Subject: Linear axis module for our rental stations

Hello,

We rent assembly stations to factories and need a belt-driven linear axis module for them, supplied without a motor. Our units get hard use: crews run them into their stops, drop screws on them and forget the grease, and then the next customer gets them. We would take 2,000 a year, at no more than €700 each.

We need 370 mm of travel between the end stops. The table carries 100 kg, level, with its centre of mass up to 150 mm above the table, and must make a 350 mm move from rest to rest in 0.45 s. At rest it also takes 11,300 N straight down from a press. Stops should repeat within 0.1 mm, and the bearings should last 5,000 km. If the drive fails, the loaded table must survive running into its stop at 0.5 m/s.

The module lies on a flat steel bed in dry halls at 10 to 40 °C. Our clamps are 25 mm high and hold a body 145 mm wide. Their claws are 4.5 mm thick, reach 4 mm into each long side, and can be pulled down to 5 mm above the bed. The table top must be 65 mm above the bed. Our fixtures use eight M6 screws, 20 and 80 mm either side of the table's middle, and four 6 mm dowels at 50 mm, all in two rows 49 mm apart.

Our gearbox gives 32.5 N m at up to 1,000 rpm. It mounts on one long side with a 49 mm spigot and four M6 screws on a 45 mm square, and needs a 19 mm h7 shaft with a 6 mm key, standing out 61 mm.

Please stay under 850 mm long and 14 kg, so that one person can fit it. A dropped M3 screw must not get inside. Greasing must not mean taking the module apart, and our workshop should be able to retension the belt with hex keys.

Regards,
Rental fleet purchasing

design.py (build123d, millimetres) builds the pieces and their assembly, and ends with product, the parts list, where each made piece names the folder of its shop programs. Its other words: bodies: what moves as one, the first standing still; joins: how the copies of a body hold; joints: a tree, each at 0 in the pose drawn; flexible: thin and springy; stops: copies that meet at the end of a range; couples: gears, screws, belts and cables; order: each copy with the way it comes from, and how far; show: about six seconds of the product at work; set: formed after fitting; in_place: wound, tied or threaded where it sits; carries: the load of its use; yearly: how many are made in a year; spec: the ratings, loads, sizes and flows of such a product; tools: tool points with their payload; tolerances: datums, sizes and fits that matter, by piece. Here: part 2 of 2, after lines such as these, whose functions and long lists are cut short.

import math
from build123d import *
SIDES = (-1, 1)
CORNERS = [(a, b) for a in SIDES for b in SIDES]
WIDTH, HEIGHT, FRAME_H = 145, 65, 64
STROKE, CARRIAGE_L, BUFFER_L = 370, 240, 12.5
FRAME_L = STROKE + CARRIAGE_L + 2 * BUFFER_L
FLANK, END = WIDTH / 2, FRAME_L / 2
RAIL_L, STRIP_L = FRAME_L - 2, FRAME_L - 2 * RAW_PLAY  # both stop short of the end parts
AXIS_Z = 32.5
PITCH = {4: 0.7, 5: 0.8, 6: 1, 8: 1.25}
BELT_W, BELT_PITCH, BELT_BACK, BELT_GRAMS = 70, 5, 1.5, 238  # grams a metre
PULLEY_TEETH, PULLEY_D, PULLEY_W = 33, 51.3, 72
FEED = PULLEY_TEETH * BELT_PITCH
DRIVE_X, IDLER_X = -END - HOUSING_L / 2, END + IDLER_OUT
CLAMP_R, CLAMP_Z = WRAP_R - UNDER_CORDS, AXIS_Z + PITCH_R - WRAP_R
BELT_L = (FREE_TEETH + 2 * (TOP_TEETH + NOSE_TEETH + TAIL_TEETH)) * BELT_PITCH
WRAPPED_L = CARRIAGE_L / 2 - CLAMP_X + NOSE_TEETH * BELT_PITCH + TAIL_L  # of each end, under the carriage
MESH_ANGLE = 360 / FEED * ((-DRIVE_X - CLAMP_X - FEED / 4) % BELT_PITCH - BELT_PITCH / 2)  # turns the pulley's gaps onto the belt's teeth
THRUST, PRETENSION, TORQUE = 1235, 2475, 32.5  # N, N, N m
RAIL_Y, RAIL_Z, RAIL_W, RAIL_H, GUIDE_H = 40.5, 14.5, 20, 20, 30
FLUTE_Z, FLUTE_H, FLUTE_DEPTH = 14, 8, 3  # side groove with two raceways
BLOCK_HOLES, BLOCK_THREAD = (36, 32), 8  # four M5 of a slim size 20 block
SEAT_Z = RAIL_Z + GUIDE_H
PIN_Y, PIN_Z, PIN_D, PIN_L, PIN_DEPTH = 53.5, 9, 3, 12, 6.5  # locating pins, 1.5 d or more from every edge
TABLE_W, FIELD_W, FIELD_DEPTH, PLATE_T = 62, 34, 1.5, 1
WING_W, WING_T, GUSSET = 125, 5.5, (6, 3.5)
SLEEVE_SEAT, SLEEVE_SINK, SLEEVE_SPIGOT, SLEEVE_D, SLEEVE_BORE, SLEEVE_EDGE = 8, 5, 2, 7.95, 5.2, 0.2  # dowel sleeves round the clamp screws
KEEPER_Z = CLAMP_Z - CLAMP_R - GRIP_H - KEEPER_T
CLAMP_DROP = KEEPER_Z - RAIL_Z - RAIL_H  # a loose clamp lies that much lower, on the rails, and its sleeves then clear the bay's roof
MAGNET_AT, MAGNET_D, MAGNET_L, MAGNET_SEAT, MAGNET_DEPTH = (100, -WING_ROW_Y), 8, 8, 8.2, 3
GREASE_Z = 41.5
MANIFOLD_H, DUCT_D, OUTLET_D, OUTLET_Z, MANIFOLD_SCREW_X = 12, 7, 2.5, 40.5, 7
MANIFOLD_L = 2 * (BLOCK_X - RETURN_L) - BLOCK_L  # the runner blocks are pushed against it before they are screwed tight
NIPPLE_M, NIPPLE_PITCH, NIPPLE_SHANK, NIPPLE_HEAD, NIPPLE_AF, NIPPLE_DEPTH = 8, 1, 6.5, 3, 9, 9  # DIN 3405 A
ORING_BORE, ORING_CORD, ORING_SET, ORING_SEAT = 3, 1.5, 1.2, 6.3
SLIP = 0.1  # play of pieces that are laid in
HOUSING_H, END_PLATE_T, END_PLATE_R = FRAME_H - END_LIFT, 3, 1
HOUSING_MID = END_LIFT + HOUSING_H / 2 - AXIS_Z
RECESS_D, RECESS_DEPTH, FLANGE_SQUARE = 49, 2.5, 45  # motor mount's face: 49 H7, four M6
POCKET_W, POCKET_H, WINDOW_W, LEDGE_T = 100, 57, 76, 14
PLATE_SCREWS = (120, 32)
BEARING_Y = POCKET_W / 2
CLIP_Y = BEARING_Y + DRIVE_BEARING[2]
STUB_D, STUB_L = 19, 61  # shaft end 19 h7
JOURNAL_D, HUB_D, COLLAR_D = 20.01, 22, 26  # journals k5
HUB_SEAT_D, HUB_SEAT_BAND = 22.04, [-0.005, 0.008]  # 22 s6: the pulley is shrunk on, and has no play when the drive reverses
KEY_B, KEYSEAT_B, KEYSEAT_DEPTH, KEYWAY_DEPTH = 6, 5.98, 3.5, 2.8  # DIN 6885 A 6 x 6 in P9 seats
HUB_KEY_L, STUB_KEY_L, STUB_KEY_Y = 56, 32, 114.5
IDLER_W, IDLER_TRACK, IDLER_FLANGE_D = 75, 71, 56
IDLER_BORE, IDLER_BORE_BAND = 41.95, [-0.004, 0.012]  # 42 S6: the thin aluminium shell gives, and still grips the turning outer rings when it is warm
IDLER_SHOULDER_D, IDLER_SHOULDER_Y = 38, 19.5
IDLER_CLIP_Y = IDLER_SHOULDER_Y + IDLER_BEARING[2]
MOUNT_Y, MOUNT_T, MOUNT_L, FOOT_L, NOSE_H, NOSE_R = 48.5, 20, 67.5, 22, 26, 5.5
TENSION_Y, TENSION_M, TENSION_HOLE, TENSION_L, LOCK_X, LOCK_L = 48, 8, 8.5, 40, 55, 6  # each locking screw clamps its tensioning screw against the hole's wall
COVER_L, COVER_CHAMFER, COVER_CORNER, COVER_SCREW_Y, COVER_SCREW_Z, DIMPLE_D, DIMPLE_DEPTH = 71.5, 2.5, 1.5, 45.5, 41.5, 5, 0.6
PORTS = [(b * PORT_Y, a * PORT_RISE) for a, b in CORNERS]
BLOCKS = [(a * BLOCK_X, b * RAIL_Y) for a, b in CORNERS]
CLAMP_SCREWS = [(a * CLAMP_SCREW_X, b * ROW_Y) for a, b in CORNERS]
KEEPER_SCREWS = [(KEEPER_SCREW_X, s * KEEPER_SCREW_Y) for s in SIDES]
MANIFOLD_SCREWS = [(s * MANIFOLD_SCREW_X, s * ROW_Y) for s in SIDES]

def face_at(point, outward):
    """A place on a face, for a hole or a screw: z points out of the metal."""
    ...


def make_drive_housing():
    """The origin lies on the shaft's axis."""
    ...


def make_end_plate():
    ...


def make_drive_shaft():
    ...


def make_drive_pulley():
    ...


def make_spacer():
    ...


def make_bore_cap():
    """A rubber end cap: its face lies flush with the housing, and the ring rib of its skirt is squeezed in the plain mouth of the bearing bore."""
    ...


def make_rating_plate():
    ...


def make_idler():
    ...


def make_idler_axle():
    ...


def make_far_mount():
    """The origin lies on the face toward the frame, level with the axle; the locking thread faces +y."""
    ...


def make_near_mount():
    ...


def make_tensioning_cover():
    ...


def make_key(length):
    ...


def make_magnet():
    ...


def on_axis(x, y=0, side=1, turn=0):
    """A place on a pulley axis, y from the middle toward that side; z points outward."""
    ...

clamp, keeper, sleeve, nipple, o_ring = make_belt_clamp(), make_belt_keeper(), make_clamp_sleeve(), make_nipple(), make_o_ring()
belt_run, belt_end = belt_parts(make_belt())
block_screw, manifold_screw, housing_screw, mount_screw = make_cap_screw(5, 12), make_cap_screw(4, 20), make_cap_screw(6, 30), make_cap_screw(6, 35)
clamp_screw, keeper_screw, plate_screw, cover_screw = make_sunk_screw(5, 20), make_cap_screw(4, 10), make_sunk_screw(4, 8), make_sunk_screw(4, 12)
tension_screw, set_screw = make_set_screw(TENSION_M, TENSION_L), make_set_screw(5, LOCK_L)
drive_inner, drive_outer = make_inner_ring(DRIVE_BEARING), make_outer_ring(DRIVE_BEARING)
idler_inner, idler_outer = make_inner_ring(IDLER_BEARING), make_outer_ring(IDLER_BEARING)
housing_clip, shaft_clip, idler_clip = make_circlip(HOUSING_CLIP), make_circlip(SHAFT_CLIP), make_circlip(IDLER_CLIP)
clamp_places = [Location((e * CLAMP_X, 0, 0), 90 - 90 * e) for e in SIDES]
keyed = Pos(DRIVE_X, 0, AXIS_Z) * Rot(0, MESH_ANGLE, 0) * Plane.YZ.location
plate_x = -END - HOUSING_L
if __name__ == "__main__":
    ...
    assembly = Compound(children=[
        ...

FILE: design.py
        *[face_at((x, y, GREASE_Z - MANIFOLD_H / 2), (0, 0, -1)) * manifold_screw for x, y in MANIFOLD_SCREWS],  # Manifold screw
        *[face_at((0, s * WING_W / 2, GREASE_Z), (0, s, 0)) * nipple for s in SIDES],  # Grease nipple
        *[face_at((e * (MANIFOLD_L - ORING_SET) / 2, s * RAIL_Y, OUTLET_Z), (e, 0, 0)) * o_ring for e, s in CORNERS],  # O-ring
        Location((0, 0, GREASE_Z + (MANIFOLD_H - ORING_SET) / 2)) * o_ring,  # O-ring-5
        Location((0, 0, HEIGHT - FIELD_DEPTH + PLATE_T)) * set_screw,  # Port screw-1
        Location((*MAGNET_AT, SEAT_Z + WING_T - MAGNET_DEPTH)) * make_magnet(),  # Magnet-1
        *[place * Pos(0, 0, CLAMP_Z) * clamp for place in clamp_places],  # Belt clamp
        *[place * Pos(0, 0, KEEPER_Z) * keeper for place in clamp_places],  # Belt keeper
        *[place * face_at((x, y, KEEPER_Z), (0, 0, -1)) * keeper_screw for place in clamp_places for x, y in KEEPER_SCREWS],  # Keeper screw
        *[Location((x, y, CLAMP_Z + CLAMP_R - SLEEVE_SINK)) * sleeve for x, y in CLAMP_SCREWS],  # Clamp sleeve
        *[Location((x, y, HEIGHT)) * clamp_screw for x, y in CLAMP_SCREWS],  # Clamp screw
        Location((0, 0, AXIS_Z)) * belt_run,  # Belt-1
        *[Location((0, 0, AXIS_Z), 90 - 90 * e) * belt_end for e in SIDES],  # Belt end
        Location((DRIVE_X, 0, AXIS_Z)) * make_drive_housing(),  # Drive housing-1
        *[face_at((-END - LEDGE_T, y, AXIS_Z + z), (-1, 0, 0)) * housing_screw for y, z in PORTS],  # Housing screw
        Plane((plate_x, 0, AXIS_Z), (0, -1, 0), (-1, 0, 0)).location * make_end_plate(),  # End plate-1
        *[face_at((plate_x - END_PLATE_T, a * PLATE_SCREWS[0] / 2, AXIS_Z + b * PLATE_SCREWS[1] / 2), (-1, 0, 0)) * plate_screw for a, b in CORNERS],  # Plate screw
        Location((DRIVE_X, 0, FRAME_H)) * make_rating_plate(),  # Rating plate-1
        on_axis(DRIVE_X, turn=MESH_ANGLE) * make_drive_shaft(),  # Drive shaft-1
        on_axis(DRIVE_X, turn=MESH_ANGLE) * make_drive_pulley(),  # Drive pulley-1
        keyed * Pos(0, 0, HUB_D / 2 - KEYSEAT_DEPTH) * make_key(HUB_KEY_L),  # Pulley key-1
        keyed * Pos(STUB_KEY_Y, 0, STUB_D / 2 - KEYSEAT_DEPTH) * make_key(STUB_KEY_L),  # Shaft key-1
        on_axis(DRIVE_X, PULLEY_W / 2, -1) * make_spacer(),  # Spacer-1
        *[on_axis(DRIVE_X, BEARING_Y, s) * drive_inner for s in SIDES],  # Drive bearing inner
        *[on_axis(DRIVE_X, BEARING_Y, s) * drive_outer for s in SIDES],  # Drive bearing outer
        *[on_axis(DRIVE_X, CLIP_Y, s) * shaft_clip for s in SIDES],  # Shaft circlip
        *[on_axis(DRIVE_X, CLIP_Y + SLIP, s) * housing_clip for s in SIDES],  # Housing circlip
        on_axis(DRIVE_X, FLANK, -1) * make_bore_cap(),  # Bore cap-1
        Location((END, -MOUNT_Y, AXIS_Z)) * make_near_mount(),  # Near mount-1
        Location((END, MOUNT_Y, AXIS_Z)) * make_far_mount(),  # Far mount-1
        *[face_at((END + FOOT_L, y, AXIS_Z + z), (1, 0, 0)) * mount_screw for y, z in PORTS],  # Mount screw
        on_axis(IDLER_X) * make_idler_axle(),  # Idler axle-1
        on_axis(IDLER_X) * make_idler(),  # Idler-1
        *[on_axis(IDLER_X, IDLER_SHOULDER_Y, s) * idler_inner for s in SIDES],  # Idler bearing inner
        *[on_axis(IDLER_X, IDLER_SHOULDER_Y, s) * idler_outer for s in SIDES],  # Idler bearing outer
        *[on_axis(IDLER_X, IDLER_CLIP_Y, s) * idler_clip for s in SIDES],  # Idler circlip
        *[face_at((END + FOOT_L + TENSION_L, s * TENSION_Y, AXIS_Z), (1, 0, 0)) * tension_screw for s in SIDES],  # Tensioning screw
        *[on_axis(END + LOCK_X, TENSION_Y + TENSION_M / 2 + LOCK_L, s) * set_screw for s in SIDES],  # Locking screw
        Location((END, 0, AXIS_Z + HOUSING_MID)) * make_tensioning_cover(),  # Tensioning cover-1
        *[face_at((END + COVER_L, s * COVER_SCREW_Y, COVER_SCREW_Z), (1, 0, 0)) * cover_screw for s in SIDES],  # Cover screw
    ])


def copies(name, last, first=1):
    return [f"{name}-{k}" for k in range(first, last + 1)]


def put(names, way, travel):
    return {"put": [names] if isinstance(names, str) else names, "from": way, "travel": travel}


def from_sides(name, travel):
    """Copy 1 from the near side, copy 2 from the far side."""
    return [put(f"{name}-1", NEAR, travel), put(f"{name}-2", FAR, travel)]


LEFT, RIGHT, NEAR, FAR, BELOW, ABOVE = [-1, 0, 0], [1, 0, 0], [0, -1, 0], [0, 1, 0], [0, 0, -1], [0, 0, 1]
RUNNER = "ball runner block size 20, aluminium, with ball chain"
BELT = f"toothed belt {BELT_W} AT5, open length {BELT_L}, polyurethane with steel cords"
RUNNERS = [[f"Runner block-{k}", *copies("Raceway insert", 2 * k, 2 * k - 1), *copies("Return cap", 2 * k, 2 * k - 1), *copies("Ball circuit", 4 * k, 4 * k - 3)] for k in range(1, 5)]
SLEEVES = [copies("Clamp sleeve", 2 * k, 2 * k - 1) for k in (1, 2)]
IDLER_SEATS = [[IDLER_BORE / 2, 0, s * (IDLER_SHOULDER_Y + IDLER_CLIP_Y) / 2] for s in SIDES]
CLEAR_ANODISED, DARK_ANODISED = "anodised aluminium", "dark grey anodised"

product = {
    "name": "Toothed-belt linear module 145",
    "yearly": 2000,
    "pieces": {
        "Frame": {"folder": "frame", "material": "aluminium 6063-T6", "finish": CLEAR_ANODISED, "set": True},
        "Guide strip": {"folder": "guide_strip", "material": "aluminium 6063-T6", "finish": CLEAR_ANODISED},
        "Side plug": {"folder": "side_plug", "material": "PP", "finish": "black plastic"},
        "Buffer": {"folder": "buffer", "material": "TPU", "finish": "black rubber"},
        "Carriage": {"folder": "carriage", "material": "aluminium 6063-T6", "finish": "aluminium"},
        "Centre plate": {"folder": "centre_plate", "material": "aluminium 5052-H32", "finish": DARK_ANODISED},
        "Grease manifold": {"folder": "grease_manifold", "material": "aluminium 6061-T6", "finish": "aluminium"},
        "Belt clamp": {"folder": "belt_clamp", "material": "aluminium 6061-T6", "finish": "aluminium"},
        "Drive housing": {"folder": "drive_housing", "material": "aluminium 6061-T6", "finish": DARK_ANODISED},
        "End plate": {"folder": "end_plate", "material": "aluminium 5052-H32", "finish": DARK_ANODISED},
        "Rating plate": {"folder": "rating_plate", "material": "aluminium 1050-H14", "finish": "aluminium"},
        "Drive shaft": {"folder": "drive_shaft", "material": "steel C45", "finish": "steel"},
        "Drive pulley": {"folder": "drive_pulley", "material": "aluminium 6061-T6", "finish": "aluminium"},
        "Spacer": {"folder": "spacer", "material": "aluminium 6061-T6", "finish": "aluminium"},
        "Bore cap": {"folder": "bore_cap", "material": "rubber NBR", "finish": "black rubber"},
        "Near mount": {"folder": "near_mount", "material": "aluminium 6061-T6", "finish": "aluminium"},
        "Far mount": {"folder": "far_mount", "material": "aluminium 6061-T6", "finish": "aluminium"},
        "Idler axle": {"folder": "idler_axle", "material": "steel C45", "finish": "steel"},
        "Idler": {"folder": "idler", "material": "aluminium 6061-T6", "finish": "aluminium"},
        "Tensioning cover": {"folder": "tensioning_cover", "material": "ABS", "finish": "black plastic"},
        "Clamp sleeve": {"folder": "clamp_sleeve", "material": "aluminium 7075-T6", "finish": "aluminium"},
        "Belt keeper": {"folder": "belt_keeper", "material": "aluminium 6061-T6", "finish": "aluminium"},
        "Rail": {"bought": f"ball guide rail size 20 with dovetail foot, {RAIL_L:g} long", "material": "steel", "finish": "steel"},
        # They come preloaded, with the spare grease port plugged; the circulating balls of each circuit are drawn as one piece
        "Runner block": {"bought": RUNNER, "material": "aluminium", "finish": "aluminium", "threads": [
            {"male": False, "d": 5, "pitch": PITCH[5], "from": [a * BLOCK_HOLES[0] / 2, b * BLOCK_HOLES[1] / 2, GUIDE_H],
             "to": [a * BLOCK_HOLES[0] / 2, b * BLOCK_HOLES[1] / 2, GUIDE_H - BLOCK_THREAD]} for a, b in CORNERS]},
        "Raceway insert": {"bought": RUNNER, "material": "steel", "finish": "steel"},
        "Return cap": {"bought": RUNNER, "material": "acetal (POM)", "finish": "black plastic"},
        "Ball circuit": {"bought": RUNNER, "material": "steel", "finish": "chrome"},
        **{name: {"bought": BELT, "material": "TPU", "finish": "#e6efea plastic", "grams": round(BELT_GRAMS * length / 1000)}
           for name, length in (("Belt", BELT_L - 2 * WRAPPED_L), ("Belt end", WRAPPED_L))},
        # The bearings are sealed and greased for life, the idler's with C3 clearance for their tight seats; balls, cage and seals are drawn as part of the outer ring
        "Drive bearing inner": {"bought": "BEARING 6204"}, "Drive bearing outer": {"bought": "BEARING 6204"},
        "Idler bearing inner": {"bought": "BEARING 6004"}, "Idler bearing outer": {"bought": "BEARING 6004"},
        "Shaft circlip": {"bought": "circlip DIN 471 20x1.2", "material": "spring steel", "finish": "blackened steel", "flexible": True},
        "Housing circlip": {"bought": "circlip DIN 472 47x1.75", "material": "spring steel", "finish": "blackened steel", "flexible": True},
        "Idler circlip": {"bought": "circlip DIN 472 42x1.75", "material": "spring steel", "finish": "blackened steel", "flexible": True},
        "Pulley key": {"bought": f"parallel key DIN 6885 A 6x6x{HUB_KEY_L}", "material": "steel", "finish": "steel"},
        "Shaft key": {"bought": f"parallel key DIN 6885 A 6x6x{STUB_KEY_L}", "material": "steel", "finish": "steel"},
        # A sprung ball shuts each nipple; its bore is drawn open
        "Grease nipple": {"bought": "funnel grease nipple DIN 3405 A M8x1", "material": "steel", "finish": "zinc steel", "threads": [
            {"male": True, "d": NIPPLE_M, "pitch": NIPPLE_PITCH, "from": [0, 0, 0], "to": [0, 0, -NIPPLE_SHANK]}]},
        "O-ring": {"bought": "ORING 3x1.5", "material": "rubber NBR"},
        "Magnet": {"bought": "MAGNET 8x8"},
        "Locating pin": {"bought": f"ISO2338 {PIN_D}x{PIN_L}"},
        # Every headed screw and both locking screws have a polyamide locking patch to DIN 267-28; port screw and nipples are set with thread sealant
        "Block screw": {"bought": "ISO4762 M5x12"}, "Manifold screw": {"bought": "ISO4762 M4x20"},
        "Housing screw": {"bought": "ISO4762 M6x30"}, "Mount screw": {"bought": "ISO4762 M6x35"},
        "Clamp screw": {"bought": "ISO10642 M5x20", "finish": "zinc steel"}, "Keeper screw": {"bought": "ISO4762 M4x10"},
        "Plate screw": {"bought": "ISO10642 M4x8", "finish": "zinc steel"},
        "Cover screw": {"bought": "ISO10642 M4x12", "finish": "zinc steel"},
        "Port screw": {"bought": "ISO4026 M5x6", "finish": "zinc steel"},
        "Tensioning screw": {"bought": "ISO4026 M8x40"}, "Locking screw": {"bought": "ISO4026 M5x6"},
    },
    "bodies": {
        "frame": ["Frame-1"],
        "carriage": ["Carriage-1", "Centre plate-1", "Grease manifold-1", "Port screw-1", "Magnet-1", *sum(RUNNERS, []), *copies("Block screw", 16),
                     *copies("Manifold screw", 2), *copies("Grease nipple", 2), *copies("O-ring", 5),
                     *copies("Belt end", 2), *copies("Belt clamp", 2), *copies("Belt keeper", 2), *copies("Keeper screw", 4), *copies("Clamp sleeve", 4), *copies("Clamp screw", 4)],
        "shaft": ["Drive shaft-1", "Drive pulley-1", "Pulley key-1", "Shaft key-1", "Spacer-1", *copies("Drive bearing inner", 2), *copies("Shaft circlip", 2)],
        "idler": ["Idler-1", *copies("Idler bearing outer", 2), *copies("Idler circlip", 2)],
    },
    "joins": [
        *[[name, "Frame-1", "crimp"] for name in copies("Rail", 2)],
        *[[name, "Frame-1", "glue"] for name in copies("Guide strip", 2)],  # a wicking adhesive fills the play of the dovetail keys
        *[[name, "Frame-1", "snap"] for name in copies("Side plug", 2)],
        *[[name, f"Belt clamp-{k}", "glue"] for k, pair in enumerate(SLEEVES, 1) for name in pair],
        # The pins are only a drive fit, m6 in H7, and lie captive between two blind holes
        *[[f"Locating pin-{k}", host, "press"] for k, host in enumerate(("Frame-1", "Frame-1", "Near mount-1", "Far mount-1"), 1)],
        *[[f"Buffer-{k}", host, "press"] for k, host in enumerate(("Drive housing-1", "Drive housing-1", "Near mount-1", "Far mount-1"), 1)],
        ["Centre plate-1", "Carriage-1", "glue"], ["Magnet-1", "Carriage-1", "glue"], ["Rating plate-1", "Drive housing-1", "glue"],
        ["Bore cap-1", "Drive housing-1", "press"], ["Shaft key-1", "Drive shaft-1", "press"], ["Pulley key-1", "Drive shaft-1", "press"],
        ["Drive pulley-1", "Drive shaft-1", "press"],
        *[[name, "Drive shaft-1", "press"] for name in copies("Drive bearing inner", 2)],
        *[[name, "Idler-1", "press"] for name in copies("Idler bearing outer", 2)],
        *[[name, host, "snap"] for clip, host in (("Shaft circlip", "Drive shaft-1"), ("Housing circlip", "Drive housing-1"), ("Idler circlip", "Idler-1")) for name in copies(clip, 2)],
    ],
    "joints": [
        {"name": "travel", "type": "slide", "on": "frame", "moves": "carriage", "at": [0, 0, RAIL_Z + FLUTE_Z], "axis": [1, 0, 0], "range": [-STROKE / 2, STROKE / 2]},
        {"name": "drive shaft", "type": "hinge", "on": "frame", "moves": "shaft", "at": [DRIVE_X, 0, AXIS_Z], "axis": [0, 1, 0]},
        {"name": "idler", "type": "hinge", "on": "frame", "moves": "idler", "at": [IDLER_X, 0, AXIS_Z], "axis": [0, 1, 0]},
    ],
    "stops": [{"joint": "travel", "at": -STROKE / 2, "between": ["Carriage-1", "Buffer-1"]}, {"joint": "travel", "at": STROKE / 2, "between": ["Carriage-1", "Buffer-3"]}],
    # The module is sold bare: the user clamps it to a base by its side slots, and adds the motor with its brake, encoder, switches and cables.
    # The belt runs round both wheels, and its ends travel with the carriage; its run is listed on the frame as it lies at mid-stroke
    "couples": [
        {"follows": "travel", "drive": "drive shaft", "ratio": FEED / 360, "between": ["Belt clamp-1", "Drive pulley-1"], "belt": "Belt-1"},
        {"follows": "idler", "drive": "drive shaft", "ratio": 1, "between": ["Idler-1", "Drive pulley-1"], "belt": "Belt-1"},
    ],
    "tools": [{"on": "Carriage-1", "at": [0, 0, HEIGHT], "payload_kg": 100}],
    "carries": [{"on": ["Carriage-1"], "newtons": 11300}],  # a fifth of the guides' dynamic rating
    "order": [
        {"put": ["Frame-1"]},
        put(copies("Rail", 2), RIGHT, FRAME_L + 10),
        put(copies("Locating pin", 2), LEFT, 15),
        {"group": "manifold", "steps": [
            {"put": ["Grease manifold-1"]}, *from_sides("Grease nipple", 15),
            put(copies("O-ring", 2), LEFT, 10), put(copies("O-ring", 4, 3), RIGHT, 10), put("O-ring-5", ABOVE, 10)]},
        {"group": "carriage", "steps": [
            {"put": ["Carriage-1"]}, put("@manifold", BELOW, 25), put(copies("Manifold screw", 2), BELOW, 30),
            *[{"put": runner, "path": [[math.copysign(1, x), 0, 0], [0, 0, -40]]} for runner, (x, _) in zip(RUNNERS, BLOCKS)],
            # The near blocks are screwed tight against their rib; the far ones hang loose on their inner screws.
            put(copies("Block screw", 12), ABOVE, 35), put("Magnet-1", ABOVE, 25), put("Centre plate-1", ABOVE, 15), put("Port screw-1", ABOVE, 15)]},
        put("@carriage", RIGHT, END + CARRIAGE_L),
        # Run along the rails, the far blocks find their place. All their screws are then tightened, the outer ones through the frame's holes.
        put(copies("Block screw", 16, 13), ABOVE, 35),
        put(copies("Guide strip", 2), RIGHT, FRAME_L + 10),
        {"group": "keyed shaft", "steps": [{"put": ["Drive shaft-1"]}, put("Pulley key-1", RIGHT, 15)]},
        {"group": "drive end", "steps": [
            {"put": ["Drive housing-1"]}, put(copies("Buffer", 2), RIGHT, 15),
            # The pulley goes in at 160 C, on a fork, and the shaft is slid through it up to the collar before it cools.
            put("Drive pulley-1", LEFT, 70), put("@keyed shaft", FAR, 150), put("Spacer-1", NEAR, 50),
            put(["Drive bearing inner-1", "Drive bearing outer-1"], NEAR, 30), put(["Drive bearing inner-2", "Drive bearing outer-2"], FAR, 90),
            *from_sides("Shaft circlip", 80), *from_sides("Housing circlip", 80)]},
        {"group": "idler", "steps": [
            {"put": ["Idler-1"]}, put(["Idler bearing inner-1", "Idler bearing outer-1"], NEAR, 30), put("Idler axle-1", FAR, 110),
            put(["Idler bearing inner-2", "Idler bearing outer-2"], FAR, 50), *from_sides("Idler circlip", 40),
            put("Near mount-1", NEAR, 30), put("Far mount-1", FAR, 30), put(copies("Tensioning screw", 2), RIGHT, 55),
            put(copies("Locating pin", 4, 3), LEFT, 15), put(copies("Buffer", 4, 3), LEFT, 15)]},
        # In the open, each end of the belt is wrapped round its clamp and locked by the keeper.
        *[{"group": f"clamp {k}", "steps": [
            {"put": [f"Belt clamp-{k}"]}, put(pair, ABOVE, 15), {"put": [f"Belt end-{k}"], "in_place": "wound"},
            put(f"Belt keeper-{k}", BELOW, 10), put(copies("Keeper screw", 2 * k, 2 * k - 1), BELOW, 15)]} for k, pair in enumerate(SLEEVES, 1)],
        # The first clamp is laid on the rails' ends and slid in, with the belt trailing, until the belt's bend meets the end of the carriage's bay.
        {"put": ["@clamp 1"], "path": [[0, 0, -CLAMP_DROP], [-END, 0, 0]]},
        put("@drive end", LEFT, 60), put(copies("Housing screw", 4), LEFT, 90),
        # The belt's bare end is led round the pulley, through the return chamber and round the idler, held 60 off the frame, before it takes the second clamp.
        # That is slid in likewise, and the idler goes home slackened. The belt's run, which bends all the while, is listed when it has come to lie
        {"put": ["@clamp 2"], "path": [[0, 0, -CLAMP_DROP], [END, 0, 0]]},
        put("@idler", RIGHT, 60), put(copies("Mount screw", 4), RIGHT, 90), {"put": ["Belt-1"], "in_place": "threaded"},
        # The rails back the clamps while their screws are started; the screws then lift the sleeves into their seats.
        put(copies("Clamp screw", 4), ABOVE, 25),
        # The tensioning screws are turned in turn, by half turns, until the belt has its pretension and runs clear of the flanges.
        *from_sides("Locking screw", 25),
        put("Tensioning cover-1", RIGHT, 80), put(copies("Cover screw", 2), RIGHT, 20),
        put("End plate-1", LEFT, 20), put(copies("Plate screw", 4), LEFT, 20),
        put("Bore cap-1", NEAR, 15), *from_sides("Side plug", 15), put("Shaft key-1", RIGHT, 15), put("Rating plate-1", ABOVE, 10),
    ],
    "show": [{"move": {"drive shaft": share * STROKE / FEED * 360}, "seconds": seconds} for share, seconds in ((0.5, 1.2), (-0.5, 2), (0.25, 1.6), (0, 1.2))],
    "tolerances": {
        "Idler": {"general": "ISO 2768-mK", "datums": [IDLER_SEATS[0], [(IDLER_BORE + IDLER_FLANGE_D) / 4, 0, -IDLER_W / 2]],
                  "features": [{"at": point, "size": IDLER_BORE_BAND} for point in IDLER_SEATS]},
        "Drive shaft": {"general": "ISO 2768-mK", "features": [{"at": [-HUB_SEAT_D / 2, 0, 0], "size": HUB_SEAT_BAND}]},
    },
    "spec": {
        "size": [770.5, None, HEIGHT], "grams": 12056,
        "mates": [["Drive housing-1", f"holes {FLANGE_SQUARE}"], ["Carriage-1", "M6"]],
        "loads": [{"on": "Idler-1", "newtons": PRETENSION + THRUST, "way": LEFT}, {"on": "Drive pulley-1", "newtons": PRETENSION + THRUST, "way": RIGHT},
                  {"on": "Belt clamp-1", "newtons": PRETENSION / 2 + THRUST, "way": LEFT}, {"joint": "drive shaft", "newton_metres": TORQUE}],
    },
}
